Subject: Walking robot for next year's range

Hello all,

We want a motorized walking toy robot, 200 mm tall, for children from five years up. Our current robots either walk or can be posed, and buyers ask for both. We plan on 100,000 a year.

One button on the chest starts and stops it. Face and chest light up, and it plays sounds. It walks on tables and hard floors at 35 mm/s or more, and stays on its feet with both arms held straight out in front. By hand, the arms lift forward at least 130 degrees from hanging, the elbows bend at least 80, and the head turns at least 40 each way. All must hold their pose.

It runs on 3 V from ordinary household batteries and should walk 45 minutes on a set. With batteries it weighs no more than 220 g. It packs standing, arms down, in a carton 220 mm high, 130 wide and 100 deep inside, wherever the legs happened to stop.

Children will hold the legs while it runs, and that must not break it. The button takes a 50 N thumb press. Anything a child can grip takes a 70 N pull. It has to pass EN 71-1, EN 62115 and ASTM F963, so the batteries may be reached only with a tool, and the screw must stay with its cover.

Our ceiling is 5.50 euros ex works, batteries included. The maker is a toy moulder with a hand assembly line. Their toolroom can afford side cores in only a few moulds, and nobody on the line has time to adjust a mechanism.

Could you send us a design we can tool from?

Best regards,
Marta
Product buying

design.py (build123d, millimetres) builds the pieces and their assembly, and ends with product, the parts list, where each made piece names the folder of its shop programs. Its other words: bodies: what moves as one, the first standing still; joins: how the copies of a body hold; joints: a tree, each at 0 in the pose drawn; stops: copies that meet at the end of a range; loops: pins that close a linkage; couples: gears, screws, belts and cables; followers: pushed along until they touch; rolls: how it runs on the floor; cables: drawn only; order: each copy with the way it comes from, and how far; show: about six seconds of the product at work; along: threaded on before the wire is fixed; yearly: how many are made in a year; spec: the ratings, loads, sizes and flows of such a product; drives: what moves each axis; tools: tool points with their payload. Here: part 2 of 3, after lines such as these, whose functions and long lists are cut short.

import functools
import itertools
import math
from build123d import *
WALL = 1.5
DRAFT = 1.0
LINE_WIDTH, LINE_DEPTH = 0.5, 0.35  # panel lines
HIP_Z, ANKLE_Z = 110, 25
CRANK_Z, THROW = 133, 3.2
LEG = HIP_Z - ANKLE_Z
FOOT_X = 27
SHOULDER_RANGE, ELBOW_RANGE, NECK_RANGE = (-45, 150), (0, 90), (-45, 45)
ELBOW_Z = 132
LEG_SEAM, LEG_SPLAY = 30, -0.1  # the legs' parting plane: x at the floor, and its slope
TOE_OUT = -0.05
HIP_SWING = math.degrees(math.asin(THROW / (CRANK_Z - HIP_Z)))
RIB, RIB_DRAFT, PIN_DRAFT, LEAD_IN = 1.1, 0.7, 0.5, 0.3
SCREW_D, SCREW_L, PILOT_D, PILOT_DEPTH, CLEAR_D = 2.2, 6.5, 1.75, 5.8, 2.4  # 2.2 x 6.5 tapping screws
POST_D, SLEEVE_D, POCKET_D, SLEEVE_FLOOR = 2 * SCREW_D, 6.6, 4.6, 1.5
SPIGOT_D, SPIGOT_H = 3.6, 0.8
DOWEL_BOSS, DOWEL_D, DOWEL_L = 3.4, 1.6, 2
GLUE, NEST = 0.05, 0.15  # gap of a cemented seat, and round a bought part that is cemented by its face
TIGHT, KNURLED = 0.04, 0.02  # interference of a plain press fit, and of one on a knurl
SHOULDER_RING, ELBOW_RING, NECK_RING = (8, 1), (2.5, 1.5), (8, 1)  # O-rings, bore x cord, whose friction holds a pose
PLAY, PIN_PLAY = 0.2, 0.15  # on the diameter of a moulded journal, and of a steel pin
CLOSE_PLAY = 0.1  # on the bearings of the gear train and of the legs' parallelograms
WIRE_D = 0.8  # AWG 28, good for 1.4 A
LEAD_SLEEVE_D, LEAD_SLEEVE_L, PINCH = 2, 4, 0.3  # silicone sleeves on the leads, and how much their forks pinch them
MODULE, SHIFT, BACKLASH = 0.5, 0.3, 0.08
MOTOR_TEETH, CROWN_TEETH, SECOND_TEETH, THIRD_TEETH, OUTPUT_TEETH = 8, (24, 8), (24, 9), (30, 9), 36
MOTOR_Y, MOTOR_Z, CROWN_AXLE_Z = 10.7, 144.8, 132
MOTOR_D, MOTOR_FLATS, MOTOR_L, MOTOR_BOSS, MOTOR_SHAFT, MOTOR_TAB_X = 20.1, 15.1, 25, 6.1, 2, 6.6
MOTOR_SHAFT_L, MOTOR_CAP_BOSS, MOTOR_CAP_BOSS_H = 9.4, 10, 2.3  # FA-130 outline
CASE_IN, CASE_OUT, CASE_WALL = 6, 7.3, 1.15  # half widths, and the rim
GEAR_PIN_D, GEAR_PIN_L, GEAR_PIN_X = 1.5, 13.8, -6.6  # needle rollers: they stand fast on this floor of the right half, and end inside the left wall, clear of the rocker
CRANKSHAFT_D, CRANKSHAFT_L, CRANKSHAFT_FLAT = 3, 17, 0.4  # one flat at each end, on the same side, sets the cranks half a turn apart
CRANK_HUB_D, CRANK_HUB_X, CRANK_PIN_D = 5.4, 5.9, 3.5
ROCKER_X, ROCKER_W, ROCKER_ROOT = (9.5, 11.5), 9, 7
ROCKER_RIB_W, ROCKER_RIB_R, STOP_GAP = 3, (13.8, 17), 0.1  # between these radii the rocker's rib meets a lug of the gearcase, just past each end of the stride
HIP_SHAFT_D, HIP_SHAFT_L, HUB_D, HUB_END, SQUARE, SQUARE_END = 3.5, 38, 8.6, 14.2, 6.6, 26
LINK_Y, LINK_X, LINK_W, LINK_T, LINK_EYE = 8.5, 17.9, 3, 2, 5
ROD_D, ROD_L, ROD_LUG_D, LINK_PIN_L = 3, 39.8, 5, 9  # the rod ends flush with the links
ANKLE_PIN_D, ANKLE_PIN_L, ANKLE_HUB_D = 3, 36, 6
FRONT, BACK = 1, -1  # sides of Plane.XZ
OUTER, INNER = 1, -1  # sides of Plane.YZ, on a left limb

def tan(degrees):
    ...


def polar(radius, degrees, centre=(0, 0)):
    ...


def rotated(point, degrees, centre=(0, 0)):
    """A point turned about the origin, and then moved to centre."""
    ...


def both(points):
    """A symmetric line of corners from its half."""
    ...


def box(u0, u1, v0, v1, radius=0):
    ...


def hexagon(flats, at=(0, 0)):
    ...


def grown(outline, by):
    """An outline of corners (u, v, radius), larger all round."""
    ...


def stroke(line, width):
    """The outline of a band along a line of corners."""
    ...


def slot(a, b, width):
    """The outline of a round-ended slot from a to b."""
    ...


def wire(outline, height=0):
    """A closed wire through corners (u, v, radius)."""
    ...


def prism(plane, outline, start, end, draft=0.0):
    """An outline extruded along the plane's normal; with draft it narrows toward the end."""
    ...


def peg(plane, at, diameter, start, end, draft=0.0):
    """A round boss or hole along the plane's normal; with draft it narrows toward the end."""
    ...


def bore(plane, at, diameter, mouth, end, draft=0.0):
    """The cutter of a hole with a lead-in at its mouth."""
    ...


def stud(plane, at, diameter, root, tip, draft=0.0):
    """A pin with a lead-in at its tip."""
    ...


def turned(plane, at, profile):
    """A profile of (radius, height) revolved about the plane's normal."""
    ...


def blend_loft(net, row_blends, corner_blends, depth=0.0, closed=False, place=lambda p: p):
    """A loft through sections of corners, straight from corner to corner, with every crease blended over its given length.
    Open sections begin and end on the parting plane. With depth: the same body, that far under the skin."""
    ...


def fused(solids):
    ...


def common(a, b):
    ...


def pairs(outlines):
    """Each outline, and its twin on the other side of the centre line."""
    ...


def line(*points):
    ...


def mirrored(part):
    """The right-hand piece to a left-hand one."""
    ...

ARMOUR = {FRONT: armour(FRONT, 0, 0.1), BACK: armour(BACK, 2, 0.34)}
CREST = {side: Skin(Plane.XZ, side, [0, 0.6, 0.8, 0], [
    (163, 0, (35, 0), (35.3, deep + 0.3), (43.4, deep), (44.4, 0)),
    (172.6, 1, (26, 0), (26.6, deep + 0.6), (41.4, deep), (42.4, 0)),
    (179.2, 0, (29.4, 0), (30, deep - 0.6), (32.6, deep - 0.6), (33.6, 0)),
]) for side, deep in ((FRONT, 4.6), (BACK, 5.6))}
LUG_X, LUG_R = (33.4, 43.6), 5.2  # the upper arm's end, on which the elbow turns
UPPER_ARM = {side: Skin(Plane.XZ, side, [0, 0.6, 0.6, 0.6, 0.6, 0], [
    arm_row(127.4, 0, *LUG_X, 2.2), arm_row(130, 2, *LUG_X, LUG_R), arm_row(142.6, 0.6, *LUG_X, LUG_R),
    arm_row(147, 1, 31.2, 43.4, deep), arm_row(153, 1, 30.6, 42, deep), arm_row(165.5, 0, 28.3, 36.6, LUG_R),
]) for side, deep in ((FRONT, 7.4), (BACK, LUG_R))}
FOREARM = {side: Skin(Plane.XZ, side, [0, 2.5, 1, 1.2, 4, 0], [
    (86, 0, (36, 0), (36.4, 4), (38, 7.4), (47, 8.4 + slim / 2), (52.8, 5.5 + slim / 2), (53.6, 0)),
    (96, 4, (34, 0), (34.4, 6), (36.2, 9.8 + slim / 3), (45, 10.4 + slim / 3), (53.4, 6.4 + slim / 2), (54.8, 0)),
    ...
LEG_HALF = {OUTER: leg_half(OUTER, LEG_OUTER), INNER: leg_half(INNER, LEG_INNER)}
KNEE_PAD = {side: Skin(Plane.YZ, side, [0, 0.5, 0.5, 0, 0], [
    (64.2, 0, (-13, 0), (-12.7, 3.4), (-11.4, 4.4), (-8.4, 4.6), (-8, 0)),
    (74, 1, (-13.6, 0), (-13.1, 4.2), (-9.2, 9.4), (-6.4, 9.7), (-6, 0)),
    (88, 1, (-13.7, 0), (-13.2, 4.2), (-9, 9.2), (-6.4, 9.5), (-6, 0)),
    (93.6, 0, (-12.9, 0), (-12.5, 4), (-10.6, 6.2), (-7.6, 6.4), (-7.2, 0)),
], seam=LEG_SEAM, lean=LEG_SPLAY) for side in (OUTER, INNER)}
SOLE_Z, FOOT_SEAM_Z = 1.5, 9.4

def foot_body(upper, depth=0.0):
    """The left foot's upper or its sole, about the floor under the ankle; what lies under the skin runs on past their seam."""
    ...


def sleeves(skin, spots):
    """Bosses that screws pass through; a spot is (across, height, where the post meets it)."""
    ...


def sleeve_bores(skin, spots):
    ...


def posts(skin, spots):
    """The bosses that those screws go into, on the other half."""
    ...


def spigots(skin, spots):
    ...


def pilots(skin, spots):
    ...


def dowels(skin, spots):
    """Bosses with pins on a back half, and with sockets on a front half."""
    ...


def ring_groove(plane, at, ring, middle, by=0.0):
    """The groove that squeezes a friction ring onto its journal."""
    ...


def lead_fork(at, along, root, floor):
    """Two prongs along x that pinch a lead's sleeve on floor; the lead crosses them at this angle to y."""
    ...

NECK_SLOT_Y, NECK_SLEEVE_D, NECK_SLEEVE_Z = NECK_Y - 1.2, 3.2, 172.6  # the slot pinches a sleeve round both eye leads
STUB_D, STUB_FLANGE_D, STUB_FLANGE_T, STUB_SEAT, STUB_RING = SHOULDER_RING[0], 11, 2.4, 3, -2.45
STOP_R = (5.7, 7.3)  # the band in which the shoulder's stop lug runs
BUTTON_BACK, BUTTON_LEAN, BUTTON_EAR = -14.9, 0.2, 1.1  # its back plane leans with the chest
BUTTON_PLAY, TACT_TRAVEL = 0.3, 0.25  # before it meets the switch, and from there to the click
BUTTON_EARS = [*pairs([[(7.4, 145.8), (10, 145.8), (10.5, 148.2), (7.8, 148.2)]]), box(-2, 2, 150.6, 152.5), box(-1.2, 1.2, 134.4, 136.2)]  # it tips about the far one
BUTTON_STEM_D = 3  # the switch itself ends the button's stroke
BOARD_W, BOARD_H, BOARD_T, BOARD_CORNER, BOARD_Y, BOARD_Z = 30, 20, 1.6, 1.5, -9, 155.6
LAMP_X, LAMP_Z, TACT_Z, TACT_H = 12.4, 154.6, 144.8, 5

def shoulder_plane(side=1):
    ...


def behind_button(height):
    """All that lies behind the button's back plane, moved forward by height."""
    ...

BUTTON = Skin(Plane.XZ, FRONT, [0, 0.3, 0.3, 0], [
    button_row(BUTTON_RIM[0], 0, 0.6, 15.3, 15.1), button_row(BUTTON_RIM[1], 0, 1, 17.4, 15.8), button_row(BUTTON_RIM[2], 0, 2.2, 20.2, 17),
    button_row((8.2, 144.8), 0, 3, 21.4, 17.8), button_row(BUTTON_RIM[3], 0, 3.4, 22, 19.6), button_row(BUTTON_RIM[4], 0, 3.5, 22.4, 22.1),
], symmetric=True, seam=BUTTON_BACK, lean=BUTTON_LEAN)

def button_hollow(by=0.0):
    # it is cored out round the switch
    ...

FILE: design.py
def make_button():
    face = [slot((-3, 149.7), (3, 149.7), 1), slot((-2.2, 147.6), (2.2, 147.6), 1), line((-8, 142.3), (-3, 144.8), (3, 144.8), (8, 142.3)),
            line((-2.9, 144.8), (-0.7, 140.8), (0.7, 140.8), (2.9, 144.8))]
    board = BOARD_T - BOARD_Y
    with BuildPart() as button:
        add(BUTTON.body())
        add(fused([BUTTON.punch(o, 2.4) for o in face]).cut(Pos(0, LINE_DEPTH, 0) * BUTTON.body()), mode=Mode.SUBTRACT)
        add(button_hollow(), mode=Mode.SUBTRACT)
        # ears, and the stem for the switch's plunger
        add([common(BUTTON.punch(o), behind_button(BUTTON_EAR)).cut(behind_button(0)) for o in BUTTON_EARS])
        add(peg(Plane.XZ, (0, TACT_Z), BUTTON_STEM_D, board + TACT_H + BUTTON_PLAY, 18, -DRAFT))
    return button.part


# ---------------------------------------------------------------- arms
ELBOW_X = sum(LUG_X) / 2
ELBOW_PIN_D, ELBOW_PIN_L, ELBOW_PIN_X = ELBOW_RING[0], 14, 31.6
ELBOW_PLAY = 0.25
CUFF = [(25, 100.6), (43.2, 100.6), (52.4, 87.2), (62, 87.2), (62, 75), (25, 75)]
WRIST, WRIST_FLANGE, WRIST_Y = box(37.4, 41.8, 99, 103), box(36.2, 43.6, 102.3, 103.7), 4
HAND_Y, HAND_SEAM = (-4.2, 11.2), -2


def upper_arm_openings(by=0.0):
    return [peg(shoulder_plane(), (0, 0), STUB_D - 3.4 + by, -6, 5.5), peg(Plane.YZ, (0, ELBOW_Z), ELBOW_PIN_D + PIN_PLAY + by, 30, 47), ring_groove(Plane.YZ, (0, ELBOW_Z), ELBOW_RING, ELBOW_X, by)]


def stub(side):
    # half of the flanged shoulder journal, the front one with the stop lug
    inside = -STUB_SEAT - 0.15
    end = inside - STUB_FLANGE_T
    whole = turned(shoulder_plane(), (0, 0), [(0, end), (STUB_FLANGE_D / 2, end), (STUB_FLANGE_D / 2, inside), (STUB_D / 2, inside), (STUB_D / 2, 3.8), (0, 3.8)])
    lug = prism(shoulder_plane(), [polar(r, a) for r, a in ((5, -90), (STOP_R[1], -90), (STOP_R[1], SHOULDER_RANGE[1] + 90), (5, SHOULDER_RANGE[1] + 90))], end, inside)
    return common(whole.fuse(lug) if side == FRONT else whole, prism(Plane.XZ, box(10, 40, 145, 175), 0, side * 10))


@functools.cache
def upper_arm_half(side):
    skin = UPPER_ARM[side]
    with BuildPart() as arm:
        add(skin.body())
        add(skin.engraving([line((35.6, 149), (35.6, 145.4), (39.4, 142.6), (39.4, 138))]), mode=Mode.SUBTRACT)
        add(stub(side))
        add(skin.body(WALL), mode=Mode.SUBTRACT)
        add([dowels(skin, [(ELBOW_X, 140), (35.6, 154)]), skin.within(skin.rib(box(ELBOW_X - 2, ELBOW_X + 2, 127, ELBOW_Z + 3.5)))])  # with the friction ring's seat
        add(upper_arm_openings(), mode=Mode.SUBTRACT)
    return arm.part


def armour_openings(side, by=0.0):
    """The seat on the shoulder journal, and the hole in the hem for the upper arm."""
    reach = {FRONT: 4.6, BACK: 10.1}[side]
    return [peg(shoulder_plane(), (0, 0), STUB_D + 2 * GLUE + by, -1, 3),
            prism(Plane.XZ, grown([(30.9, 139), (43.9, 139), (43.7, 147), (42.6, 153.6), (30.2, 153.6), (30.9, 148)], by / 2), -side, side * (reach + by / 2), RIB_DRAFT)]


@functools.cache
def armour_half(side):
    skin, crest = ARMOUR[side], CREST[side]
    marks = [stroke([(25.6, 167), (35.2, 161.7), (38.3, 153.4), (43.6, 149.9)], 1.5), slot((30, 159), (30.7, 153.3), 1.1), slot((32.7, 158.3), (33.4, 152.6), 1.1),
             slot((42.2, 162.3), (54, 162.3), 1.1), slot((44, 159.1), (54, 159.1), 1.1)]
    louvres = [[(x, z), (x + 1.7, z - 1.2), (x + 1.4, z - 3.3), (x - 0.4, z - 2)] for x, z in ((31.4, 177.8), (33.5, 176.3), (35.6, 174.8), (37.7, 173.3))]
    with BuildPart() as shell:
        add(skin.body())
        add(skin.engraving(marks), mode=Mode.SUBTRACT)
        add(crest.body().cut(crest.engraving(louvres, 0.5)) if side == FRONT else crest.body())
        add(skin.body(WALL), mode=Mode.SUBTRACT)
        add(dowels(skin, [(46.4, 152.6), (31, 170)]))
        add(armour_openings(side), mode=Mode.SUBTRACT)
    return shell.part


def elbow_slot(side, by=0.0):
    """Room for the upper arm: its floor and its back wall are the elbow's stops."""
    outline = grown(box(LUG_X[0] - ELBOW_PLAY, LUG_X[1] + ELBOW_PLAY, ELBOW_Z - LUG_R - 0.45, 142), by / 2)
    return prism(Plane.XZ, outline, -side * 0.5, 16 if side == FRONT else -LUG_R - 0.02 - by / 2, RIB_DRAFT)


def forearm_openings(side, by=0.0):
    return [peg(Plane.YZ, (0, ELBOW_Z), ELBOW_PIN_D + GLUE + by, ELBOW_PIN_X - 0.1, 46.2), prism(Plane.XZ, grown(WRIST, GLUE + by / 2), -side * 0.2, side * (WRIST_Y + GLUE + by / 2), RIB_DRAFT)]


def cuff_cut(side, by=0.0):
    return FOREARM[side].punch(grown(CUFF, by), -2, DRAFT)


@functools.cache
def forearm_half(side):
    skin = FOREARM[side]
    marks = [line((28, 102.6), (44.3, 102.6), (53.6, 89.2), (57, 89.2)), line((28, 128.6), (32.6, 126), (32.6, 115.6), (28, 113)), line((46.4, 113), (49.4, 109.4), (54, 106.6))]
    if side == FRONT:
        marks += [stroke([(40.6, 123.4), (41.5, 117.6), (38.8, 113.4), (40.2, 103.6)], 1.5), line((33, 124), (44.6, 124.8), (50.4, 131)),
                  *(slot((42.4, z), (46, z + 2.4), 1) for z in (105.4, 108.6, 111.8))]
    with BuildPart() as shell:
        add(skin.body())
        add(skin.engraving(marks), mode=Mode.SUBTRACT)
        add([skin.body(WALL).cut(cuff_cut(side, WALL)), cuff_cut(side)], mode=Mode.SUBTRACT)
        # seats of the elbow pin, which run on past the slot, and the backing of each stop
        cheeks = [skin.rib(box(30, LUG_X[0], 123.4, 137)), skin.rib(box(LUG_X[1], LUG_X[1] + 1.9, 120.2, 137))]
        backing = skin.rib(box(32, 45, 124.2, 128), 8.4) if side == FRONT else skin.rib(box(32, 45, 130, 137), LUG_R + 0.6)
        add(skin.within(*cheeks, backing))
        add(dowels(skin, [(36, 119), (46, 119), (48.4, 104.6)]))
        add([elbow_slot(side), *forearm_openings(side)], mode=Mode.SUBTRACT)
    return shell.part


KNUCKLE_Z, GRIP_Z = 89.4, 86  # where the fingers begin, and their inner face
PALM = [(38.6, 100.4), (42.9, 100.4), (50.4, KNUCKLE_Z), (42.9, KNUCKLE_Z), (41.4, 94.4, 2), (38.6, 96.6)]
FINGER_WEB = [(42, KNUCKLE_Z + 0.5), (38.8, GRIP_Z + 1), (39, 83), (44.2, 83.8), (48, 86.6), (48.8, KNUCKLE_Z + 0.5)]
GRIP = [(15, GRIP_Z), (42.4, GRIP_Z, 0.8), (43.2, KNUCKLE_Z + 1), (15, KNUCKLE_Z + 1)]
FINGERS = [(37.2, 0.4), (36.2, 0), (36.6, 0.2), (38, 0.9)]  # x of the tip, and how much shorter than the middle finger
FINGER_Y = (-3.8, 10.8)
THUMB = [(34.6, 100.4), (41, 100.4), (40.4, 96), (38.2, 93.8), (38.4, 89.6), (36.2, 88.6), (34.2, 91), (33.8, 95)]
THUMB_Y = (-7.2, -0.8)
KNUCKLE_D = 5.4
KNUCKLES = [((37.4, 97.2), THUMB_Y[0], -1), ((46.4, KNUCKLE_Z), HAND_Y[0], -1), ((46.4, KNUCKLE_Z), HAND_Y[1], 1)]  # centre, y of its foot, the way it faces


def finger(y, half, tip, short):
    """Sections from knuckle to tip, each from the inside to the back, with a crease at the middle joint."""
    top, root = GRIP_Z + 0.5, KNUCKLE_Z + 0.6
    stations = [((42.4, root), (49.7, root)), ((42.2, 87.8), (49.6 - short / 2, 85.6 + short / 2)), ((42, top), (45, 82.3 + short)), ((41.6, top), (44.2, 82.7 + short)),
                ((41.2, top), (43.5, 81.8 + short)), ((tip + 1.4, top), (tip + 1.6, 81.2 + short)), ((tip, top), (tip + 0.4, 82.6 + short))]
    net = [[Vector(y - half, *inside), Vector(y + half, *inside), Vector(y + half - 0.3, *back), Vector(y - half + 0.3, *back)] for inside, back in stations]
    return blend_loft(net, [0, 0.6, 0, 0, 0, 0.5, 0], [0, 0, 0.7, 0.7], closed=True, place=lambda p: Vector(p.Y, p.X, p.Z))


def grip():
    """The room inside the curled fingers."""
    return [prism(Plane.XZ, GRIP, -HAND_SEAM, end, -RIB_DRAFT) for end in (30, -30)]


@functools.cache
def make_hand_left():
    seam, pitch = -HAND_SEAM, (FINGER_Y[1] - FINGER_Y[0]) / len(FINGERS)
    thumb = [(THUMB_Y[0], -0.8), (THUMB_Y[0] + 0.8, -0.1), (HAND_SEAM, 0), (THUMB_Y[1], -0.6)]
    with BuildPart() as hand:
        add([prism(Plane.XZ, FINGER_WEB, seam, -y, RIB_DRAFT) for y in (FINGER_Y[0] + 1, FINGER_Y[1] - 1)])
        add([finger(FINGER_Y[0] + (k + 0.5) * pitch, pitch / 2 - 0.15, *sizes) for k, sizes in enumerate(FINGERS)])
        add(grip(), mode=Mode.SUBTRACT)
        add([prism(Plane.XZ, PALM, seam, -y, DRAFT) for y in HAND_Y])
        add(blend_loft([[Vector(u, v, -y) for u, v, _ in grown(THUMB, by)] for y, by in thumb], [0, 0.4, 0, 0], [0, 0, 1, 1, 0.8, 0.8, 1, 1.4], closed=True, place=Plane.XZ.from_local_coords))
        add([prism(Plane.XZ, o, seam, y, RIB_DRAFT) for o in (WRIST, WRIST_FLANGE) for y in (WRIST_Y, -WRIST_Y)])
        for at, foot, way in KNUCKLES:
            rim = KNUCKLE_D / 2
            add(turned(Plane.XZ, at, [(r, -foot - way * h) for r, h in ((0, -1.2), (rim, -1.2), (rim - 0.1, 1), (1.9, 1), (1.7, 0.5), (1, 0.5), (0.8, 1), (0, 1))]))
    return hand.part


def make_upper_arm_front_left():
    return upper_arm_half(FRONT)


def make_upper_arm_back_left():
    return upper_arm_half(BACK)


def make_armour_front_left():
    return armour_half(FRONT)


def make_armour_back_left():
    return armour_half(BACK)


def make_forearm_front_left():
    return forearm_half(FRONT)


def make_forearm_back_left():
    return forearm_half(BACK)


def make_upper_arm_front_right():
    return mirrored(upper_arm_half(FRONT))


def make_upper_arm_back_right():
    return mirrored(upper_arm_half(BACK))


def make_armour_front_right():
    return mirrored(armour_half(FRONT))


def make_armour_back_right():
    return mirrored(armour_half(BACK))


def make_forearm_front_right():
    return mirrored(forearm_half(FRONT))


def make_forearm_back_right():
    return mirrored(forearm_half(BACK))


def make_hand_right():
    return mirrored(make_hand_left())


# ---------------------------------------------------------------- legs
ANKLE_BOSS_D, ANKLE_BOSS = 13.6, (16.6, 20.9)  # its faces, from the middle of the foot
SKIRT = [(-22, 32.4), (-14.6, 32.4), (-5.4, 24.6), (5.4, 24.6), (12.6, 32.4), (22, 32.4), (22, 8), (-22, 8)]
SHIN_SCREW = [(-10.3, 39, SPIGOT_H)]
CELL_X, CELL_Y, CELL_Z, CELL_D, CELL_L = 25, -1, 49.2, 10.3, 44.3  # IEC LR03 (AAA), 10.5 x 44.5 at most
BAY = box(CELL_Y - 5.4, CELL_Y + 5.4, 45.6, 93.8)
BAY_FLOOR = (18.4, 19.7)
BAY_SCREW, BAY_SCREW_X = (CELL_Y, 84), 16  # under the cell
CONTACT_T, CONTACT_W, CONTACT_R, CONTACT_PEG = 0.25, 5, 0.75, 1.6
SOLDER_EYE = (1, 1.3)  # its diameter, and its place from the foot's end
CONTACT_PEGS = [(CELL_Y, BAY[0][1] - 2.4), (CELL_Y, BAY[2][1] + 2.4)]
CONTACT_SLOTS = [((BAY[0][1], BAY[0][1] + 4.4), 21), ((BAY[0][1] - 0.7, BAY[0][1] + 1), 19), ((BAY[2][1] - 1.8, BAY[2][1]), 21), ((BAY[2][1] - 1, BAY[2][1] + 0.7), 19)]
LEG_FORKS = {"plus": ((4.1, 100), 0), "minus": ((3.2, 74), 90)}  # strain relief of each contact's lead: place and angle
DOOR = [(-8.2, 101, 1), (6.2, 101, 1), (6.2, 34.6, 4), (-3.4, 34.6, 4), (-3.4, 42), (-7.6, 42, 1), (-9, 56), (-9, 90)]
DOOR_T, DOOR_GAP, DOOR_BACKING, BACKING_Z = 1.6, 0.2, 2.9, 98
BACKING = [(-16, BACKING_Z), (7.2, BACKING_Z), (7.2, 33.6), (-4.4, 33.6), (-4.4, 41), (-8.6, 41), (-9.8, 54), (-16, 58)]  # the wall under the door
DOOR_SCREW, DOOR_SEAT_X = (1.4, 39.2), 38.6
DOOR_SCREW_D, DOOR_SCREW_L, NUT_FLATS, NUT_H, NUT_X = 2, 6, 4, 1.6, 35  # ISO 7045 M2 x 6 into an ISO 4032 nut in the leg
NUT_BACKING = [(DOOR_SCREW[0] + y, DOOR_SCREW[1] + z) for y, z in ((-2.2, -2.8), (3.2, -2.8), (3.2, -1.7), (2.2, -1.7), (2.2, 1.9), (0.7, 1.9), (0.7, -1.7), (-2.2, -1.7))]  # a tee that passes the contact
NUT_BACKING_X, SCREW_TIP_X = NUT_X - 0.6, 33.6  # its end, over the mouth of the nut's pocket, and the floor of its notch for the screw
CELL_RIB, CELL_RIB_X = box(CELL_Y - 3, CELL_Y + 3, 54, 54 + RIB), 30.5  # on the door; it holds the cell's lower end on its spring
LINK_GAP, LINK_RELIEF_Z = 0.3, (62, 98)  # the wall behind the knee is relieved for the link
RETAINER_D, RETAINER_T, RETAINER_X = 4.4, 0.5, 37.9  # grips the screw's thread under the door, so that it stays in the door
HIP_BOSS_D, HIP_SOCKET_X = 10.8, {INNER: 18.3, OUTER: 19.7}  # both halves grip the rocker's square, and end here
DOOR_TONGUE = box(-2.6, 2.6, 99.6, 102)
HIP_WAY = [(5.4, 106.8), (10.4, 106.8), (10.4, 113), (8, 115.2), (4.6, 115.2), (5.4, 113)]  # for the link rod and the leads


def over(outline, depth, start):
    """What lies within an outline on the outer leg: less than depth under its skin, and more than start beyond its parting."""
    inboard = prism(Plane.XZ, [(0, 0), (LEG_SEAM + start, 0), (LEG_SEAM + start + 130 * LEG_SPLAY, 130), (0, 130)], -30, 30)
    return LEG_HALF[OUTER].punch(outline, -1, RIB_DRAFT).cut(inboard).cut(LEG_HALF[OUTER].body(depth))


def skirt_cut(side):
    skin = LEG_HALF[side]
    return prism(Plane.YZ, SKIRT, skin.out((0, 30), -3), skin.out((0, 30), 28), DRAFT)


def ankle_boss(side):
    near, far = (FOOT_X + side * x for x in ANKLE_BOSS)
    fit, end_play = {INNER: (-TIGHT, 0), OUTER: (GLUE, 0.3)}[side]  # the pin is pressed home in the inner half
    radius, pin = ANKLE_BOSS_D / 2, (ANKLE_PIN_D + fit) / 2
    floor, tip = FOOT_X + side * (ANKLE_PIN_L / 2 + end_play), FOOT_X + side * (CHEEK_X[1] + 0.45)
    hub = [(0, floor), (pin, floor), (pin, tip + side * LEAD_IN), (pin + LEAD_IN, tip), (ANKLE_HUB_D / 2 - 0.1, tip), (ANKLE_HUB_D / 2, near)]  # reaches into the foot
    return turned(Plane.YZ, (0, ANKLE_Z), [*hub, (radius, near), (radius, near + side * 1.8), (radius - 0.7, far - side * 0.3), (radius - 1, far), (radius - 2, far), (radius - 2.4, far - side), (0, far - side)])


def front_slots(side):
    """Pairs of short slots across the seam of thigh and shin; they run out as the face falls away."""
    skin = LEG_HALF[side]
    return [prism(Plane.YZ, box(-20, floor, z - 0.6, z + 0.6), skin.out((0, z), -1), skin.out((0, z), 7), -RIB_DRAFT) for z, floor in ((102.4, -10.8), (99.8, -10.9), (57.1, -13.8), (52.7, -14.1))]


def leg_shell(side, marks):
    """A leg half before its fittings: skin, knee pad, panel lines, the open hem and the ankle boss."""
    skin, pad = LEG_HALF[side], KNEE_PAD[side]
    with BuildPart() as shell:
        add(skin.body())
        add([skin.engraving(marks), *front_slots(side)], mode=Mode.SUBTRACT)
        add(pad.body().cut(pad.engraving([line((-16, z), (-7, z)) for z in (76.6, 87.8)])))
        add([skin.body(WALL), skirt_cut(side)], mode=Mode.SUBTRACT)
        add(peg(Plane.YZ, (0, ANKLE_Z), ANKLE_BOSS_D - 1, FOOT_X, FOOT_X + side * (ANKLE_BOSS[0] + 2)), mode=Mode.SUBTRACT)
        add(ankle_boss(side))
    return shell.part


def louvres(outline, bars):
    """The fields into which level bars at these heights part a vent's outline."""
    def edges(z):
        return sorted((a[0] + (b[0] - a[0]) * (z - a[1]) / (b[1] - a[1]), z) for a, b in zip(outline, [*outline[1:], outline[0]]) if (a[1] > z) != (b[1] > z))

    levels, fields = [math.inf, *(z + s * LINE_WIDTH * 0.7 for z in bars for s in (1, -1)), -math.inf], []
    for high, low in zip(levels[::2], levels[1::2]):
        corners = [p for p in outline if low < p[1] < high] + edges(high) + edges(low)
        middle = [sum(c) / len(corners) for c in zip(*corners)]
        fields.append(sorted(corners, key=lambda p: bearing(middle, p)))
    return fields


def vent(top, bottom):
    return louvres([(-6.3, top), (-5.3, top - 6), (-6.3, bottom), (-7, top - 7)], (top - 4.6, top - 7.8))


def hip_socket(mouth):
    """The room for the rocker's tapering square, with a lead-in at mouth."""
    taper = (mouth - HUB_END) * tan(RIB_DRAFT)
    return Plane.YZ * Solid.make_loft([wire(square(GLUE + by), x) for by, x in ((LEAD_IN - taper, mouth - 0.02), (-taper, mouth + LEAD_IN), ((HUB_END - SQUARE_END) * tan(RIB_DRAFT), SQUARE_END))], ruled=True)


def hip_seat():
    return [(0, HIP_Z, SQUARE_END - LEG_HALF[OUTER].parting(HIP_Z))]

@functools.cache
def make_leg_outer_left():
    skin = LEG_HALF[OUTER]
    marks = [stroke([(-9.6, 55.6), (-11.9, 52.6), (-12.3, 42.6)], 1.3), stroke([(-12, 36), (-7.4, 31)], 1.3), *louvres([(-6.2, 117), (-4.8, 115.6), (-7, 109), (-8.6, 109)], (114.2, 111.6))]
    with BuildPart() as shell:
        add(leg_shell(OUTER, marks))
        # battery bay and bosses
        tub = grown(BAY, RIB)
        add(skin.within(over(BACKING, DOOR_BACKING, 2)))
        add(skin.within(prism(Plane.YZ, tub, BAY_FLOOR[0], 46, -RIB_DRAFT), *(peg(Plane.YZ, at, 3.2, BAY_FLOOR[0], 46, -RIB_DRAFT) for at in CONTACT_PEGS),
                        *sleeves(skin, SHIN_SCREW), peg(Plane.YZ, (0, HIP_Z), HIP_BOSS_D, HIP_SOCKET_X[OUTER], 46, -RIB_DRAFT),
                        prism(Plane.YZ, box(4.8, 14, HIP_Z - 0.7, HIP_Z + 0.7), LINK_X + LINK_T + 0.2, 46, -RIB_DRAFT),  # keeps the link on its rod
                        peg(Plane.YZ, DOOR_SCREW, 9, DOOR_SEAT_X - 1.3, 46, -5), peg(Plane.YZ, DOOR_SCREW, 7.4, NUT_X - 0.5, 46, -RIB_DRAFT)))
        add([prism(Plane.YZ, grown(tub, -0.01), BAY_FLOOR[0], 26, -RIB_DRAFT), peg(Plane.YZ, BAY_SCREW, SLEEVE_D, BAY_SCREW_X - SPIGOT_H, 19, -RIB_DRAFT),
             *(peg(Plane.YZ, at, 3.19, BAY_FLOOR[0], 27, -RIB_DRAFT) for at in CONTACT_PEGS), *(stud(Plane.YZ, at, CONTACT_PEG, 19, BAY_FLOOR[0] - 1.2) for at in CONTACT_PEGS)])
        add([common(lead_fork(*LEG_FORKS["plus"], 31, BAY_FLOOR[0]), skin.body(WALL / 2).fuse(peg(Plane.YZ, LEG_FORKS["plus"][0], 6, 14, 22))), lead_fork(*LEG_FORKS["minus"], BAY_FLOOR[1], BAY_FLOOR[0])])
        add(over(DOOR, DOOR_T, 3.2), mode=Mode.SUBTRACT)
        add([prism(Plane.YZ, BAY, BAY_FLOOR[1], 46, -RIB_DRAFT), *(prism(Plane.YZ, box(CELL_Y - 2.8, CELL_Y + 2.8, *z), 17, x) for z, x in CONTACT_SLOTS)], mode=Mode.SUBTRACT)
        add([peg(Plane.YZ, DOOR_SCREW, 6.6, DOOR_SEAT_X, 46, -10), peg(Plane.YZ, DOOR_SCREW, RETAINER_D + 0.4, RETAINER_X - 0.1, 40), peg(Plane.YZ, DOOR_SCREW, CLEAR_D, 33, 40),
             prism(Plane.YZ, hexagon(NUT_FLATS - TIGHT, DOOR_SCREW), NUT_X + NUT_H, NUT_X - 0.1), prism(Plane.YZ, hexagon(NUT_FLATS - TIGHT, DOOR_SCREW), NUT_X - 0.1, NUT_X - 0.6, -30)], mode=Mode.SUBTRACT)
        add(hip_socket(HIP_SOCKET_X[OUTER]), mode=Mode.SUBTRACT)
        add(sleeve_bores(skin, SHIN_SCREW + hip_seat()), mode=Mode.SUBTRACT)
        add([peg(Plane.YZ, BAY_SCREW, d, a, b) for d, a, b in ((POCKET_D, BAY_SCREW_X + SLEEVE_FLOOR, 21), (CLEAR_D, 14, 21), (SPIGOT_D + 0.1, 14, BAY_SCREW_X))], mode=Mode.SUBTRACT)
    return shell.part


@functools.cache
def make_leg_inner_left():
    skin = LEG_HALF[INNER]
    marks = [stroke([(-8.6, 65), (-12.2, 60.5), (-13.6, 39.6), (-7.6, 32.8)], 1.3), *vent(69, 53), line((-9.6, 90.8), (-8.1, 89.6), (-8, 79.7), (-5, 72.6), (6.4, 72.6)),
             slot((-2.6, 90.6), (3, 90.6), 1.2), slot((-2.6, 87), (3, 87), 1.2), slot((-6.1, 89.6), (-4.9, 89.6), 1.2)]
    screws = SHIN_SCREW + [(*BAY_SCREW, BAY_SCREW_X - skin.parting(BAY_SCREW[1]))]
    with BuildPart() as shell:
        add(leg_shell(INNER, marks))
        # bosses and the hip socket
        add(skin.within(*posts(skin, screws), peg(Plane.YZ, (0, HIP_Z), HIP_BOSS_D, HIP_SOCKET_X[INNER], 8, -RIB_DRAFT)))
        add(skin.within(*(peg(Plane.YZ, at, DOWEL_BOSS + 0.2, BAY_FLOOR[0] - CONTACT_T, 4, -RIB_DRAFT) for at in CONTACT_PEGS)))  # these keep the contacts on their pegs
        add([bore(Plane.YZ, at, CONTACT_PEG + 0.1, BAY_FLOOR[0] - CONTACT_T, BAY_FLOOR[0] - 1.6) for at in CONTACT_PEGS], mode=Mode.SUBTRACT)
        # this rib keeps the door's nut in its pocket when the screw is pushed against it
        add(common(prism(Plane.YZ, NUT_BACKING, NUT_BACKING_X, 4, -RIB_DRAFT), skin.body(WALL / 2).fuse(peg(Plane.YZ, DOOR_SCREW, 12, 16, NUT_X))))
        add(peg(Plane.YZ, DOOR_SCREW, CLEAR_D, SCREW_TIP_X, NUT_X), mode=Mode.SUBTRACT)
        add(prism(Plane.YZ, box(LINK_Y, LINK_Y + LINK_W / 2 + LINK_GAP, *LINK_RELIEF_Z), LINK_X - LINK_GAP, LEG_SEAM, -RIB_DRAFT), mode=Mode.SUBTRACT)
        add(spigots(skin, screws))
        add(pilots(skin, screws), mode=Mode.SUBTRACT)
        add([peg(Plane.YZ, (0, HIP_Z), HUB_D + 0.6, HUB_END, 6, -DRAFT), hip_socket(HUB_END), prism(Plane.YZ, HIP_WAY, 8, 19)], mode=Mode.SUBTRACT)
    return shell.part


@functools.cache
def make_door_left():
    skin = LEG_HALF[OUTER]
    marks = [*vent(69, 55), line((-10, 88.9), (7, 88.9)), line((-10, 81.9), (7, 81.9)), line((-1.4, 52), (0.4, 47.6), (2.2, 52)), *(slot((-2, z), (2.8, z), 0.9) for z in (58.4, 60.4))]
    with BuildPart() as door:
        add(common(skin.punch(grown(DOOR, -DOOR_GAP), 0), skin.body()))
        add([skin.engraving(marks), skin.body(DOOR_T)], mode=Mode.SUBTRACT)
        add(skin.within(peg(Plane.YZ, DOOR_SCREW, 6.3, DOOR_SEAT_X, 46, -10), prism(Plane.YZ, CELL_RIB, CELL_RIB_X, 46, -RIB_DRAFT)))
        root = box(DOOR_TONGUE[0][0], DOOR_TONGUE[1][0], DOOR_TONGUE[0][1], DOOR[0][1] - DOOR_GAP - 0.1)
        add(common(skin.punch(DOOR_TONGUE), skin.body(WALL + 0.3)).fuse(skin.within(skin.punch(grown(root, 0.1)))).cut(skin.body(DOOR_BACKING)))
        add([peg(Plane.YZ, DOOR_SCREW, POCKET_D, DOOR_SEAT_X + SLEEVE_FLOOR, 46, -8), peg(Plane.YZ, DOOR_SCREW, CLEAR_D, 36, 42)], mode=Mode.SUBTRACT)
    return door.part


def make_leg_outer_right():
    return mirrored(make_leg_outer_left())


def make_leg_inner_right():
    return mirrored(make_leg_inner_left())


def make_door_right():
    return mirrored(make_door_left())


# A contact's foot lies along -x on z = 0 and its blade stands up; the lower one carries a coil spring
CONTACT_FOOT, CONTACT_BLADE, CONTACT_HOLE = 6.8, 8.2, 1.7  # the peg's hole lies this far from the bend
SPRING_Z = CONTACT_PEGS[0][1] + CONTACT_HOLE + CONTACT_R + CONTACT_T
SPRING_D, SPRING_WIRE, SPRING_COILS, SPRING_FREE, SPRING_FITTED = 3, 0.3, 3.5, 5.5, CELL_Z - SPRING_Z  # 2.6 N on the cell, 1.7 N on the shortest LR03, whose minus pole is flat over 4.3 mm


def make_contact():
    foot, blade, bend, hole = CONTACT_FOOT, CONTACT_BLADE, 90, CONTACT_HOLE
    inside, centre = CONTACT_R, (0, CONTACT_R + CONTACT_T)
    with BuildPart() as strip:
        with BuildSketch(Plane.XZ):
            with BuildLine():
                ends = []
                for radius in (inside, inside + CONTACT_T):
                    arc = [polar(radius, a - 90, centre) for a in (0, bend / 2, bend)]
                    Line((-foot, arc[0][1]), arc[0])
                    ThreePointArc(*arc)
                    Line(arc[2], polar(blade, bend, arc[2]))
                    ends.append(polar(blade, bend, arc[2]))
                Line(*ends)
                Line((-foot, 0), (-foot, CONTACT_T))
            make_face()
        extrude(amount=CONTACT_W / 2, both=True)
        with Locations((-hole, 0, 0)):
            Hole((CONTACT_PEG - TIGHT) / 2, 0.4)
        with Locations((SOLDER_EYE[1] - foot, 0, 0)):
            Hole(SOLDER_EYE[0] / 2, 0.4)
    return strip.part


def tube(outside, inside, length):
    with BuildPart() as part:
        with BuildSketch():
            Circle(outside / 2)
            Circle(inside / 2, mode=Mode.SUBTRACT)
        extrude(amount=length)
    return part.part


def make_cell_spring():
    return tube(SPRING_D, SPRING_D - 2 * SPRING_WIRE, SPRING_FITTED)


def make_neck_sleeve():
    return tube(NECK_SLEEVE_D, 2 * WIRE_D, LEAD_SLEEVE_L)


def make_lead_sleeve():
    return tube(LEAD_SLEEVE_D, WIRE_D, LEAD_SLEEVE_L)


# ---------------------------------------------------------------- feet
WHEEL_D, WHEEL_W, TYRE_BORE, TYRE_HUB_D = 10, 4, 7.2, 7.4
AXLE_D, AXLE_Z = 2, WHEEL_D / 2
AXLES = {"front": -22, "rear": 20.8}  # far enough apart for a slope of 10 degrees with the feet together
WHEEL_X, AXLE_L = {"front": 8, "rear": 4.2}, {"front": 30, "rear": 22}
SADDLE_X = {end: x + WHEEL_W / 2 + 0.4 for end, x in WHEEL_X.items()}
RATCHET_D, RATCHET_TEETH, RATCHET_DEPTH, RATCHET_W = 8, 20, 0.7, 3  # narrower than its window, which the scar of its sprue passes
PAWL_AT, PAWL_W, PAWL_PIN_D, PAWL_PIN_L = (AXLES["front"] + 8.5, 9.6), 3, 2, 10
PAWL_TIP = (AXLES["front"] - PAWL_AT[0] + 0.15, AXLE_Z + RATCHET_D / 2 - RATCHET_DEPTH + 0.14 - PAWL_AT[1])
PAWL_BROW, PAWL_LIFT = (PAWL_TIP[0] + 0.2, PAWL_TIP[1] + 2.6), 8  # lifted by twice what a tooth asks, this corner meets a rib of the foot
FOOT_SCREWS = [-29.8, 12.6]
CHEEK_X = (9.2, 11.2)
LINK_PIN_X = 0.1 - CHEEK_X[1]  # its outer end, when it is pressed home from the foot's inner side
TOE_STEPS = [(-35.1, 7.2), (-34.8, 6.1), (-34.5, 5), (-34.1, 3.9), (-33.6, 2.8)]  # y of each step's face, and its top


def along_foot(y, x=0.0):
    """A place beside the left foot's centre line, which toes out."""
    return x + TOE_OUT * y, y


def foot_rib(y, x, length, width=RIB):
    return [box(*sorted(along_foot(y, s * u)[0] for u in (x, x + width)), y - length / 2, y + length / 2) for s in (1, -1)]


def link_pocket(by=0.0):
    """The pocket in the instep whose floor and sides set the link's lower eye in line with the pin's hole."""
    near, floor = LINK_X - FOOT_X, ANKLE_Z - LINK_EYE / 2 - 0.2
    return Solid.make_loft([wire(box(near - gap - by, near + LINK_T + gap + by, LINK_Y - half - by, LINK_Y + half + by), z)
                            for gap, half, z in ((0.25, LINK_EYE / 2 + 0.2, floor - by), (0.45, LINK_EYE / 2 + 1.3, 34))], ruled=True)


def ankle_bores(side, by=0.0):
    """What each side core of the foot forms: room for the leg's ankle boss, and the pins' holes."""
    tools = [peg(Plane.YZ, (0, ANKLE_Z), ANKLE_BOSS_D + 0.6 + by, side * (ANKLE_BOSS[0] - 0.25), side * 40, -DRAFT), bore(Plane.YZ, (0, ANKLE_Z), ANKLE_PIN_D + CLOSE_PLAY + by, side * (CHEEK_X[1] + 0.1), side * (CHEEK_X[0] - 0.5)),
             peg(Plane.YZ, (0, ANKLE_Z), ANKLE_HUB_D + 0.6 + by, side * (CHEEK_X[1] + 0.2), side * 20, -DRAFT)]
    pin, floor = (ROD_D - KNURLED + by) / 2, LINK_PIN_X + LINK_PIN_L
    way_in = [(0, floor), (pin, floor), (pin, LINK_PIN_X), (pin + LEAD_IN, LINK_PIN_X - LEAD_IN), (pin + LEAD_IN + 0.1, -ANKLE_BOSS[0]), (0, -ANKLE_BOSS[0])]
    return tools + [turned(Plane.YZ, (LINK_Y, ANKLE_Z), way_in)] * (side == INNER)


@functools.cache
def make_foot_left():
    toe = along_foot(-26)[0]
    instep = [(x + toe, z) for x, z in both([(7, 21.4), (13, 13.8), (28, 13.8), (28, 36)])]  # all above the toe cap and the welt
    keepers = [(o, AXLE_Z + AXLE_D / 2 + 0.05) for end, y in AXLES.items() for o in foot_rib(y, SADDLE_X[end] + 2.3, 5)] + [(o, PAWL_AT[1] + PAWL_PIN_D / 2 + 0.25) for o in foot_rib(PAWL_AT[0], 3.6, 4)]
    stop_y, stop_z = rotated(PAWL_BROW, -PAWL_LIFT, PAWL_AT)
    keepers += [(box(along_foot(stop_y, -PAWL_W)[0], along_foot(stop_y, PAWL_W)[0], stop_y - 0.7, stop_y + 0.7), stop_z)]
    with BuildPart() as foot:
        add(foot_body(True))
        add(prism(Plane.XZ, instep, 40, -40).cut(foot_body(True, 0.3)), mode=Mode.SUBTRACT)
        add(foot_body(True, WALL), mode=Mode.SUBTRACT)
        # cheeks for the pins, the link's pocket, ribs over the axles and the pawl's pin, the pawl's stop, and screw posts
        inside = [prism(Plane.XY, o, ANKLE_Z - 3.4, 34, -RIB_DRAFT) for o in pairs([box(*CHEEK_X, -3.6, LINK_Y + 3)])]
        inside += [link_pocket(RIB), prism(Plane.XY, box(LINK_X - FOOT_X + LINK_T, LINK_PIN_X + LINK_PIN_L + RIB, LINK_Y - 2.4, LINK_Y + 2.4), ANKLE_Z - 2.6, 34, -RIB_DRAFT)]
        inside += [prism(Plane.XY, o, max(z, FOOT_SEAM_Z), 34, -RIB_DRAFT) for o, z in keepers] + [peg(Plane.XY, along_foot(y), POST_D, FOOT_SEAM_Z, 34, -RIB_DRAFT) for y in FOOT_SCREWS]
        add(common(fused(inside), foot_body(True, WALL / 2)))
        add([prism(Plane.XY, o, z, FOOT_SEAM_Z) for o, z in keepers if z < FOOT_SEAM_Z] + [stud(Plane.XY, along_foot(y), SPIGOT_D, FOOT_SEAM_Z + 1, FOOT_SEAM_Z - SPIGOT_H) for y in FOOT_SCREWS])
        add([bore(Plane.XY, along_foot(y), PILOT_D, FOOT_SEAM_Z - SPIGOT_H, FOOT_SEAM_Z - SPIGOT_H + PILOT_DEPTH, RIB_DRAFT) for y in FOOT_SCREWS], mode=Mode.SUBTRACT)
        add([link_pocket(), *ankle_bores(1), *ankle_bores(-1)], mode=Mode.SUBTRACT)
    return foot.part


@functools.cache
def make_sole_left():
    toe, seat = along_foot(-34)[0], FOOT_SEAM_Z - SPIGOT_H
    with BuildPart() as sole:
        add(foot_body(False))
        add([prism(Plane.XY, box(toe - 7.2 + k / 10, toe + 7.2 - k / 10, -40, y), z, 0) for k, (y, z) in enumerate(TOE_STEPS)], mode=Mode.SUBTRACT)
        add(foot_body(False, WALL).cut(prism(Plane.YZ, [(-40, 0), (-31.4, 0), (-34.6, 10), (-40, 10)], -20, 20)), mode=Mode.SUBTRACT)
        # saddles, screw sleeves and wheel windows
        for y, z, x, diameter, drop in [(y, AXLE_Z, SADDLE_X[end], AXLE_D, 0.25) for end, y in AXLES.items()] + [(*PAWL_AT, PAWL_W / 2 + 0.3, PAWL_PIN_D, 0.05)]:
            add([prism(Plane.XY, o, z + 1.6, SOLE_Z + 1, -RIB_DRAFT) for o in foot_rib(y, x, 5.4, 1.5)])
            notch = box(y - (diameter + PLAY) / 2, y + (diameter + PLAY) / 2, z - diameter / 2 - drop, z + 3)
            add(prism(Plane.YZ, [(*p[:2], 1) for p in notch[:2]] + notch[2:], *(along_foot(y, s * (x + 2))[0] for s in (-1, 1))), mode=Mode.SUBTRACT)
        add([peg(Plane.XY, along_foot(y), SLEEVE_D, FOOT_SEAM_Z, SOLE_Z + 1, -RIB_DRAFT) for y in FOOT_SCREWS])
        add([tool for y in FOOT_SCREWS for tool in (peg(Plane.XY, along_foot(y), POCKET_D, seat - SLEEVE_FLOOR, 0, -RIB_DRAFT), peg(Plane.XY, along_foot(y), CLEAR_D, 5, 11),
                                                    peg(Plane.XY, along_foot(y), SPIGOT_D + PLAY, seat, 11))], mode=Mode.SUBTRACT)
        wide = WHEEL_W + 0.5
        add([prism(Plane.XY, o, 0, 3.4) for end, y in AXLES.items() for o in foot_rib(y, WHEEL_X[end] - wide / 2, WHEEL_D, wide)], mode=Mode.SUBTRACT)
        add(prism(Plane.XY, foot_rib(AXLES["front"], -wide / 2, RATCHET_D, wide)[0], 0, 3.4), mode=Mode.SUBTRACT)
    return sole.part


def make_foot_right():
    return mirrored(make_foot_left())


def make_sole_right():
    return mirrored(make_sole_left())


def roller(diameter, dish):
    """A wheel on a 2 mm axle, dished on both faces."""
    hole, half = (AXLE_D - KNURLED) / 2, WHEEL_W / 2
    face = [(hole, half - LEAD_IN), (hole + LEAD_IN, half), (2, half)] + [(2.2, half - dish), (diameter / 2 - 1.4, half - dish), (diameter / 2 - 1.2, half)] * bool(dish) + [(diameter / 2 - 0.3, half), (diameter / 2, half - 0.3)]
    with BuildPart() as wheel:
        with BuildSketch(Plane.XZ):
            Polygon(*[(r, -z) for r, z in face], *face[::-1], align=None)
        revolve(axis=Axis.Z)
    return wheel.part


def make_wheel():
    return roller(WHEEL_D, 1)


def make_tyre_hub():
    return roller(TYRE_HUB_D, 0)


def make_tyre():
    with BuildPart() as tyre:
        Cylinder(WHEEL_D / 2, WHEEL_W - 0.4)
        fillet(tyre.edges().filter_by(GeomType.CIRCLE), 0.5)
        Hole(TYRE_BORE / 2)
    return tyre.part


def make_ratchet():
    """Its teeth pass under the pawl when it turns anticlockwise, which is forward."""
    step = 360 / RATCHET_TEETH
    with BuildPart() as ratchet:
        with BuildSketch():
            Polygon(*[polar(r, k * step + a) for k in range(RATCHET_TEETH) for r, a in ((RATCHET_D / 2 - RATCHET_DEPTH, 0), (RATCHET_D / 2, 0), (RATCHET_D / 2, 3))], align=None)
            Circle((AXLE_D - KNURLED) / 2, mode=Mode.SUBTRACT)
        extrude(amount=RATCHET_W / 2, both=True)
    return ratchet.part


def make_pawl():
    tip = PAWL_TIP
    with BuildPart() as pawl:
        with BuildSketch():
            Polygon(tip, (tip[0] + 0.25, tip[1] + 0.03), (tip[0] + 0.8, tip[1] + 0.6), (tip[0] + 2.4, tip[1] + 0.9), (0, -1.2), (0, 1.6), PAWL_BROW, align=None)
            Circle(1.7)
        extrude(amount=PAWL_W / 2, both=True)
        Cylinder(PAWL_PIN_D / 2, PAWL_PIN_L)
    return pawl.part


def shaft(diameter, length):
    """A pin with chamfered ends, standing on z = 0."""
    with BuildPart() as pin:
        Cylinder(diameter / 2, length, align=(Align.CENTER, Align.CENTER, Align.MIN))
        chamfer(pin.edges().filter_by(GeomType.CIRCLE), 0.1 * diameter)
    return pin.part


def make_front_axle():
    return shaft(AXLE_D, AXLE_L["front"])


def make_rear_axle():
    return shaft(AXLE_D, AXLE_L["rear"])


# ---------------------------------------------------------------- drive
# Its pieces lie about their own z, which is the robot's x.
def centres(pinion, wheel):
    return MODULE * (pinion + wheel) / 2


def bearing(a, b):
    return math.degrees(math.atan2(b[1] - a[1], b[0] - a[0]))


def corner(a, to_a, b, to_b):
    """The axle that lies at these distances from two others."""
    base = math.dist(a, b)
    return polar(to_a, bearing(a, b) + math.degrees(math.acos((to_a ** 2 + base ** 2 - to_b ** 2) / (2 * to_a * base))), a)


CRANK_AT, CROWN_AT = (0, CRANK_Z), (MOTOR_Y, CROWN_AXLE_Z)
SECOND_AT = polar(centres(CROWN_TEETH[1], SECOND_TEETH[0]), -107, CROWN_AT)
THIRD_AT = corner(SECOND_AT, centres(SECOND_TEETH[1], THIRD_TEETH[0]), CRANK_AT, centres(THIRD_TEETH[1], OUTPUT_TEETH))
GEAR_AXLES = [CROWN_AT, SECOND_AT, THIRD_AT]
CROWN_X, SECOND_X, THIRD_X, OUTPUT_X = (-4.1, -2.85, 0.6), (-1, 0.3, 2.3), (0.6, 2.2, 5.5), (3, 4, 5.3)  # faces along the axles; each face with a sprue's scar runs free
CLUTCH_HUB_X = 5.8  # its back, beside the case's wall
SPACER_D, END_FLOAT = 3.2, 0.05  # the case's bosses reach in to each gear's faces
CROWN_TOOTH = [(5.8, 0.42, 0.18, 1.15), (6.8, 0.74, 0.12, 1.15)]  # radius, half width at the root and at the tip, height
CLUTCH_R, CLUTCH_BAND, CLUTCH_TEETH, CLUTCH_LIFT, CLUTCH_LAND = 6.9, (4.4, 6.6), 12, 0.4, 0.6  # the cup, and its face teeth with both flanks at 45 degrees
CLUTCH_SPRING_D, CLUTCH_WIRE, CLUTCH_COILS, CLUTCH_FREE, CLUTCH_FITTED = 4.8, 0.5, 4, 8.2, 6  # 2 N/mm: 4.4 N seated, 5.2 N lifted
CHAMBER = [(-9.8, 127.4, 6), (-9, 118, 5), (-4.2, 113.4, 5), (5, 113.4, 5), (16.2, 121.6, 5), (18.2, 130, 5), (18.2, MOTOR_Z - 1.3), (-4.2, MOTOR_Z - 1.3, 6), (-9.8, 137.6, 6)]
CRADLE = box(MOTOR_Y - MOTOR_FLATS / 2 - 0.05, MOTOR_Y + MOTOR_FLATS / 2 + 0.05, MOTOR_Z, MOTOR_Z + MOTOR_L + 0.1)
CASE_SCREWS = [(-0.6, 147.5), (-0.6, 166), (13.2, 115.2)]
CASE_LUGS = [((0, HIP_Z), 6.4, HIP_SHAFT_D - KNURLED, CASE_OUT), ((LINK_Y, HIP_Z), ROD_LUG_D, ROD_D - KNURLED, CASE_OUT)]  # place, outside, bore, end
LUG_GRIP, CASE_POST = 3.6, 5.6
ROD_RIB_W, ROD_RIB_H = 2, 6.5  # ties the whole length of the link rod's lug to the gear chamber
CASE_FORK, CASE_FORK_X = ((9.6, 128.6), 90), 8.2  # holds a supply lead away from the rocker


def tooth_outline(count, shift):
    """Involute teeth of 20 degrees, the first along x; a pinion's tips are cut back, to keep a land."""
    pitch = MODULE * count / 2
    base, tip, root = pitch * math.cos(math.radians(20)), pitch + MODULE * ((0.9 if shift > 0 else 1) + shift), pitch - MODULE * (1.25 - shift)

    def half(radius):
        roll = math.acos(min(base / radius, 1))
        return math.degrees((math.pi / 2 + 2 * shift * tan(20) - BACKLASH / MODULE / 2) / count + tan(20) - math.radians(20) - math.tan(roll) + roll)

    start, edges = max(base, root), []
    for k in range(count):
        rise, fall = ([polar(r, 360 * k / count + way * half(r)) for r in (start, (start + tip) / 2, tip)] for way in (-1, 1))
        floor = [polar(root, 360 * k / count + half(root)), polar(root, 360 * (k + 1) / count - half(root))]
        gap = [fall[0], *floor, polar(start, 360 * (k + 1) / count - half(start))] if start > root else floor
        edges += [Edge.make_three_point_arc(*rise), Edge.make_line(rise[2], fall[2]), Edge.make_three_point_arc(*fall[::-1]), *(Edge.make_line(a, b) for a, b in zip(gap, gap[1:]))]
    return Face(Wire(edges))


def teeth(count, start, end):
    """Pinions are shifted out and wheels in, so that the centres stay standard."""
    return Solid.extrude(Pos(0, 0, start) * tooth_outline(count, SHIFT if count < 12 else -SHIFT), (0, 0, end - start))


def compound_gear(counts, faces):
    with BuildPart() as gear:
        add([teeth(counts[0], *faces[:2]), teeth(counts[1], *faces[1:])])
        add(bore(Plane.XY, (0, 0), GEAR_PIN_D + CLOSE_PLAY, faces[0], faces[2]), mode=Mode.SUBTRACT)
    return gear.part


def make_second_gear():
    return compound_gear(SECOND_TEETH, SECOND_X)


def make_third_gear():
    return compound_gear(THIRD_TEETH, THIRD_X)


def make_crown_gear():
    back, face, end = CROWN_X
    tooth = Solid.make_loft([Wire.make_polygon([(r, -root, face), (r, root, face), (r, tip, face + high), (r, -tip, face + high)]) for r, root, tip, high in CROWN_TOOTH], ruled=True)
    with BuildPart() as gear:
        add([peg(Plane.XY, (0, 0), 2 * CROWN_TOOTH[1][0] + 0.2, back, face), teeth(CROWN_TEETH[1], face, end)])
        with PolarLocations(0, CROWN_TEETH[0]):
            add(tooth)
        add(bore(Plane.XY, (0, 0), GEAR_PIN_D + CLOSE_PLAY, back, end), mode=Mode.SUBTRACT)
    return gear.part


def clutch_teeth(inside, outside):
    floor, top = OUTPUT_X[1], CLUTCH_LAND / 2
    ridge = prism(Plane.YZ, both([(top + CLUTCH_LIFT + 0.2, floor - 0.2), (top, floor + CLUTCH_LIFT)]), inside, outside)
    return [Rot(0, 0, 360 * k / CLUTCH_TEETH) * ridge for k in range(CLUTCH_TEETH)]


def flatted_bore(mouth, end):
    """The cutter of a seat on the crankshaft's end, with its flat toward +y."""
    flat, way = (CRANKSHAFT_D - KNURLED) / 2 - CRANKSHAFT_FLAT, math.copysign(1, end - mouth)
    return bore(Plane.XY, (0, 0), CRANKSHAFT_D - KNURLED, mouth, end).cut(prism(Plane.XZ, box(-3, 3, mouth - way, end + way), -flat, -3))


def make_output_gear():
    """It runs loose on the crankshaft, and a spring presses its face teeth into the clutch hub. At 55 mN m, either way round, it rides out of them."""
    back, floor, rim = OUTPUT_X
    with BuildPart() as gear:
        add([teeth(OUTPUT_TEETH, back, rim), peg(Plane.XY, (0, 0), CRANK_HUB_D, back, CLUTCH_FITTED - CRANK_HUB_X, RIB_DRAFT)])
        add(peg(Plane.XY, (0, 0), 2 * CLUTCH_R, floor, rim), mode=Mode.SUBTRACT)
        add(clutch_teeth(CLUTCH_BAND[0], CLUTCH_R + 0.2))
        add(bore(Plane.XY, (0, 0), CRANKSHAFT_D + CLOSE_PLAY, floor, -1), mode=Mode.SUBTRACT)
    return gear.part


def make_clutch_hub():
    """A grooved disc, pressed on the crankshaft up to the end of the flat."""
    floor, rim = OUTPUT_X[1], CLUTCH_HUB_X
    with BuildPart() as hub:
        add(peg(Plane.XY, (0, 0), 2 * CLUTCH_BAND[1], floor, rim))
        add([*clutch_teeth(CLUTCH_BAND[0] - 0.2, CLUTCH_R), flatted_bore(floor, rim + 1)], mode=Mode.SUBTRACT)
    return hub.part


def make_clutch_spring():
    return tube(CLUTCH_SPRING_D, CLUTCH_SPRING_D - 2 * CLUTCH_WIRE, CLUTCH_FITTED)


def make_crankshaft():
    with BuildPart() as pin:
        add(shaft(CRANKSHAFT_D, CRANKSHAFT_L))
        with Locations((0, CRANKSHAFT_D / 2, 0), (0, CRANKSHAFT_D / 2, CRANKSHAFT_L)):
            Box(CRANKSHAFT_D, 2 * CRANKSHAFT_FLAT, CRANKSHAFT_L - 2 * OUTPUT_X[1], mode=Mode.SUBTRACT)
    return pin.part


def make_crank():
    """It is pressed on until the shaft meets the floor of its bore."""
    web = (CASE_OUT + 0.15, ROCKER_X[0] - 0.2)
    with BuildPart() as crank:
        with BuildSketch(Plane.XY.offset(web[0])):
            Circle(4)
            with Locations((THROW, 0)):
                Circle(CRANK_PIN_D / 2 + 0.3)
        extrude(amount=web[1] - web[0])
        add([stud(Plane.XY, (0, 0), CRANK_HUB_D, web[0], CRANK_HUB_X), stud(Plane.XY, (THROW, 0), CRANK_PIN_D, web[1], ROCKER_X[1] + 0.1)])
        add(flatted_bore(CRANK_HUB_X, CRANKSHAFT_L / 2), mode=Mode.SUBTRACT)
    return crank.part


def square(by=0.0, at=(0, HIP_Z)):
    half = SQUARE / 2
    return grown(box(at[0] - half, at[0] + half, at[1] - half, at[1] + half, 1.2), by)


def make_rocker():
    """The leg's carrier, about the hip: the crank pin runs in its slot, and its square turns the thigh."""
    arm, run, back = CRANK_Z - HIP_Z, 2 * THROW + CRANK_PIN_D + PLAY + 0.6, CASE_OUT + 0.3
    top, edge, tip = arm + (run - CRANK_PIN_D - PLAY + ROCKER_W) / 2, ROCKER_X[1] - 0.6, SQUARE_END - LEAD_IN
    outline = both([(ROCKER_ROOT / 2, 0), (ROCKER_ROOT / 2, 5), (ROCKER_W / 2, 10), (ROCKER_W / 2, top, ROCKER_W / 2 - 0.2)])
    rib = both([(ROCKER_ROOT / 2 - 0.1, 0), (ROCKER_ROOT / 2 - 0.1, 5), (ROCKER_RIB_W / 2, 12), (ROCKER_RIB_W / 2, ROCKER_RIB_R[1])])
    with BuildPart() as rocker:
        add([prism(Plane.XY, outline, ROCKER_X[0], edge), prism(Plane.XY, outline, edge, ROCKER_X[1], 45), prism(Plane.XY, rib, back, ROCKER_X[0])])
        with BuildSketch(Plane.XY.offset(ROCKER_X[0])), Locations((0, arm)):
            SlotOverall(run, CRANK_PIN_D + PLAY, rotation=90)
        extrude(amount=ROCKER_X[1] - ROCKER_X[0], mode=Mode.SUBTRACT)
        add([peg(Plane.XY, (0, 0), HUB_D, back, ROCKER_X[0]), peg(Plane.XY, (0, 0), HUB_D, ROCKER_X[0], HUB_END, RIB_DRAFT), prism(Plane.XY, square(at=(0, 0)), HUB_END, tip, RIB_DRAFT),
             prism(Plane.XY, square((HUB_END - tip) * tan(RIB_DRAFT), (0, 0)), tip, SQUARE_END, 45)])
        mouth = HIP_SHAFT_D + CLOSE_PLAY + 2 * (HIP_SHAFT_L / 2 - back) * tan(PIN_DRAFT)  # the bore is closest at the shaft's end, in the plane of the link
        add([bore(Plane.XY, (0, 0), mouth, back, HIP_SHAFT_L / 2 + 0.3, PIN_DRAFT), bore(Plane.XY, (0, 0), PILOT_D, SQUARE_END, SQUARE_END - PILOT_DEPTH, RIB_DRAFT)], mode=Mode.SUBTRACT)
    return rocker.part


def make_link():
    """The parallelogram's second side, blanked from steel strip, about its upper eye."""
    eyes = ((0, 0), (0, -LEG))
    with BuildPart() as link:
        add([prism(Plane.XY, box(-LINK_W / 2, LINK_W / 2, -LEG, 0), 0, LINK_T), *(peg(Plane.XY, at, LINK_EYE, 0, LINK_T) for at in eyes)])
        add([peg(Plane.XY, at, ROD_D + CLOSE_PLAY, -1, LINK_T + 1) for at in eyes], mode=Mode.SUBTRACT)
    return link.part


def case_room(by=0.05):
    """The gearcase's outside, to which the trunk's ribs are cut."""
    outlines = [grown(CHAMBER, CASE_WALL + by), grown(CRADLE, CASE_WALL + by)]
    return fused([prism(Plane.YZ, o, -CASE_OUT - by, CASE_OUT + by) for o in outlines] + [peg(Plane.YZ, at, d + 2 * by, -end - by, end + by) for at, d, _, end in CASE_LUGS])


def case_openings(by=0.0):
    """Half-round seats for the motor's two bearing bosses."""
    top = CRADLE[2][1]
    return [peg(Plane.XY, (0, MOTOR_Y), MOTOR_BOSS + 0.1 + by, MOTOR_Z - 2, MOTOR_Z + 1), peg(Plane.XY, (0, MOTOR_Y), MOTOR_CAP_BOSS + 0.2 + by, top - 1, top + 2)]


def hip_stops(side):
    """The two lugs between which the rocker's rib swings."""
    face = [rotated((ROCKER_RIB_W / 2 + STOP_GAP, r), -HIP_SWING, (0, HIP_Z)) for r in ROCKER_RIB_R]
    return [prism(Plane.YZ, o, side * (CASE_OUT - 0.3), side * (ROCKER_X[0] - 0.2)) for o in pairs([face + [(7.2, z) for _, z in face[::-1]]])]

def spacers(side):
    """A boss round each gear's pin, and its hole. Where a neighbour's rim passes, only the far half of the boss stands."""
    ends = [faces[2 * (side > 0)] + side * END_FLOAT for faces in (CROWN_X, SECOND_X, THIRD_X)]
    at, neighbour, start = (CROWN_AT, CRANK_AT, CASE_IN) if side > 0 else (SECOND_AT, CROWN_AT, CROWN_X[0] - 0.3)
    near_half = prism(Plane.YZ, [rotated(p[:2], bearing(at, neighbour), at) for p in box(0, 2, -2, 2)], start, 0, -RIB_DRAFT)
    bosses = [peg(Plane.YZ, axle, SPACER_D, end, side * (CASE_IN + 0.3), -RIB_DRAFT) for axle, end in zip(GEAR_AXLES, ends)]
    fit, floor = (GLUE, CASE_OUT + 1) if side > 0 else (-TIGHT, GEAR_PIN_X)
    return [boss.cut(near_half) if axle == at else boss for axle, boss in zip(GEAR_AXLES, bosses)], [bore(Plane.YZ, axle, GEAR_PIN_D + fit, end, floor) for axle, end in zip(GEAR_AXLES, ends)]
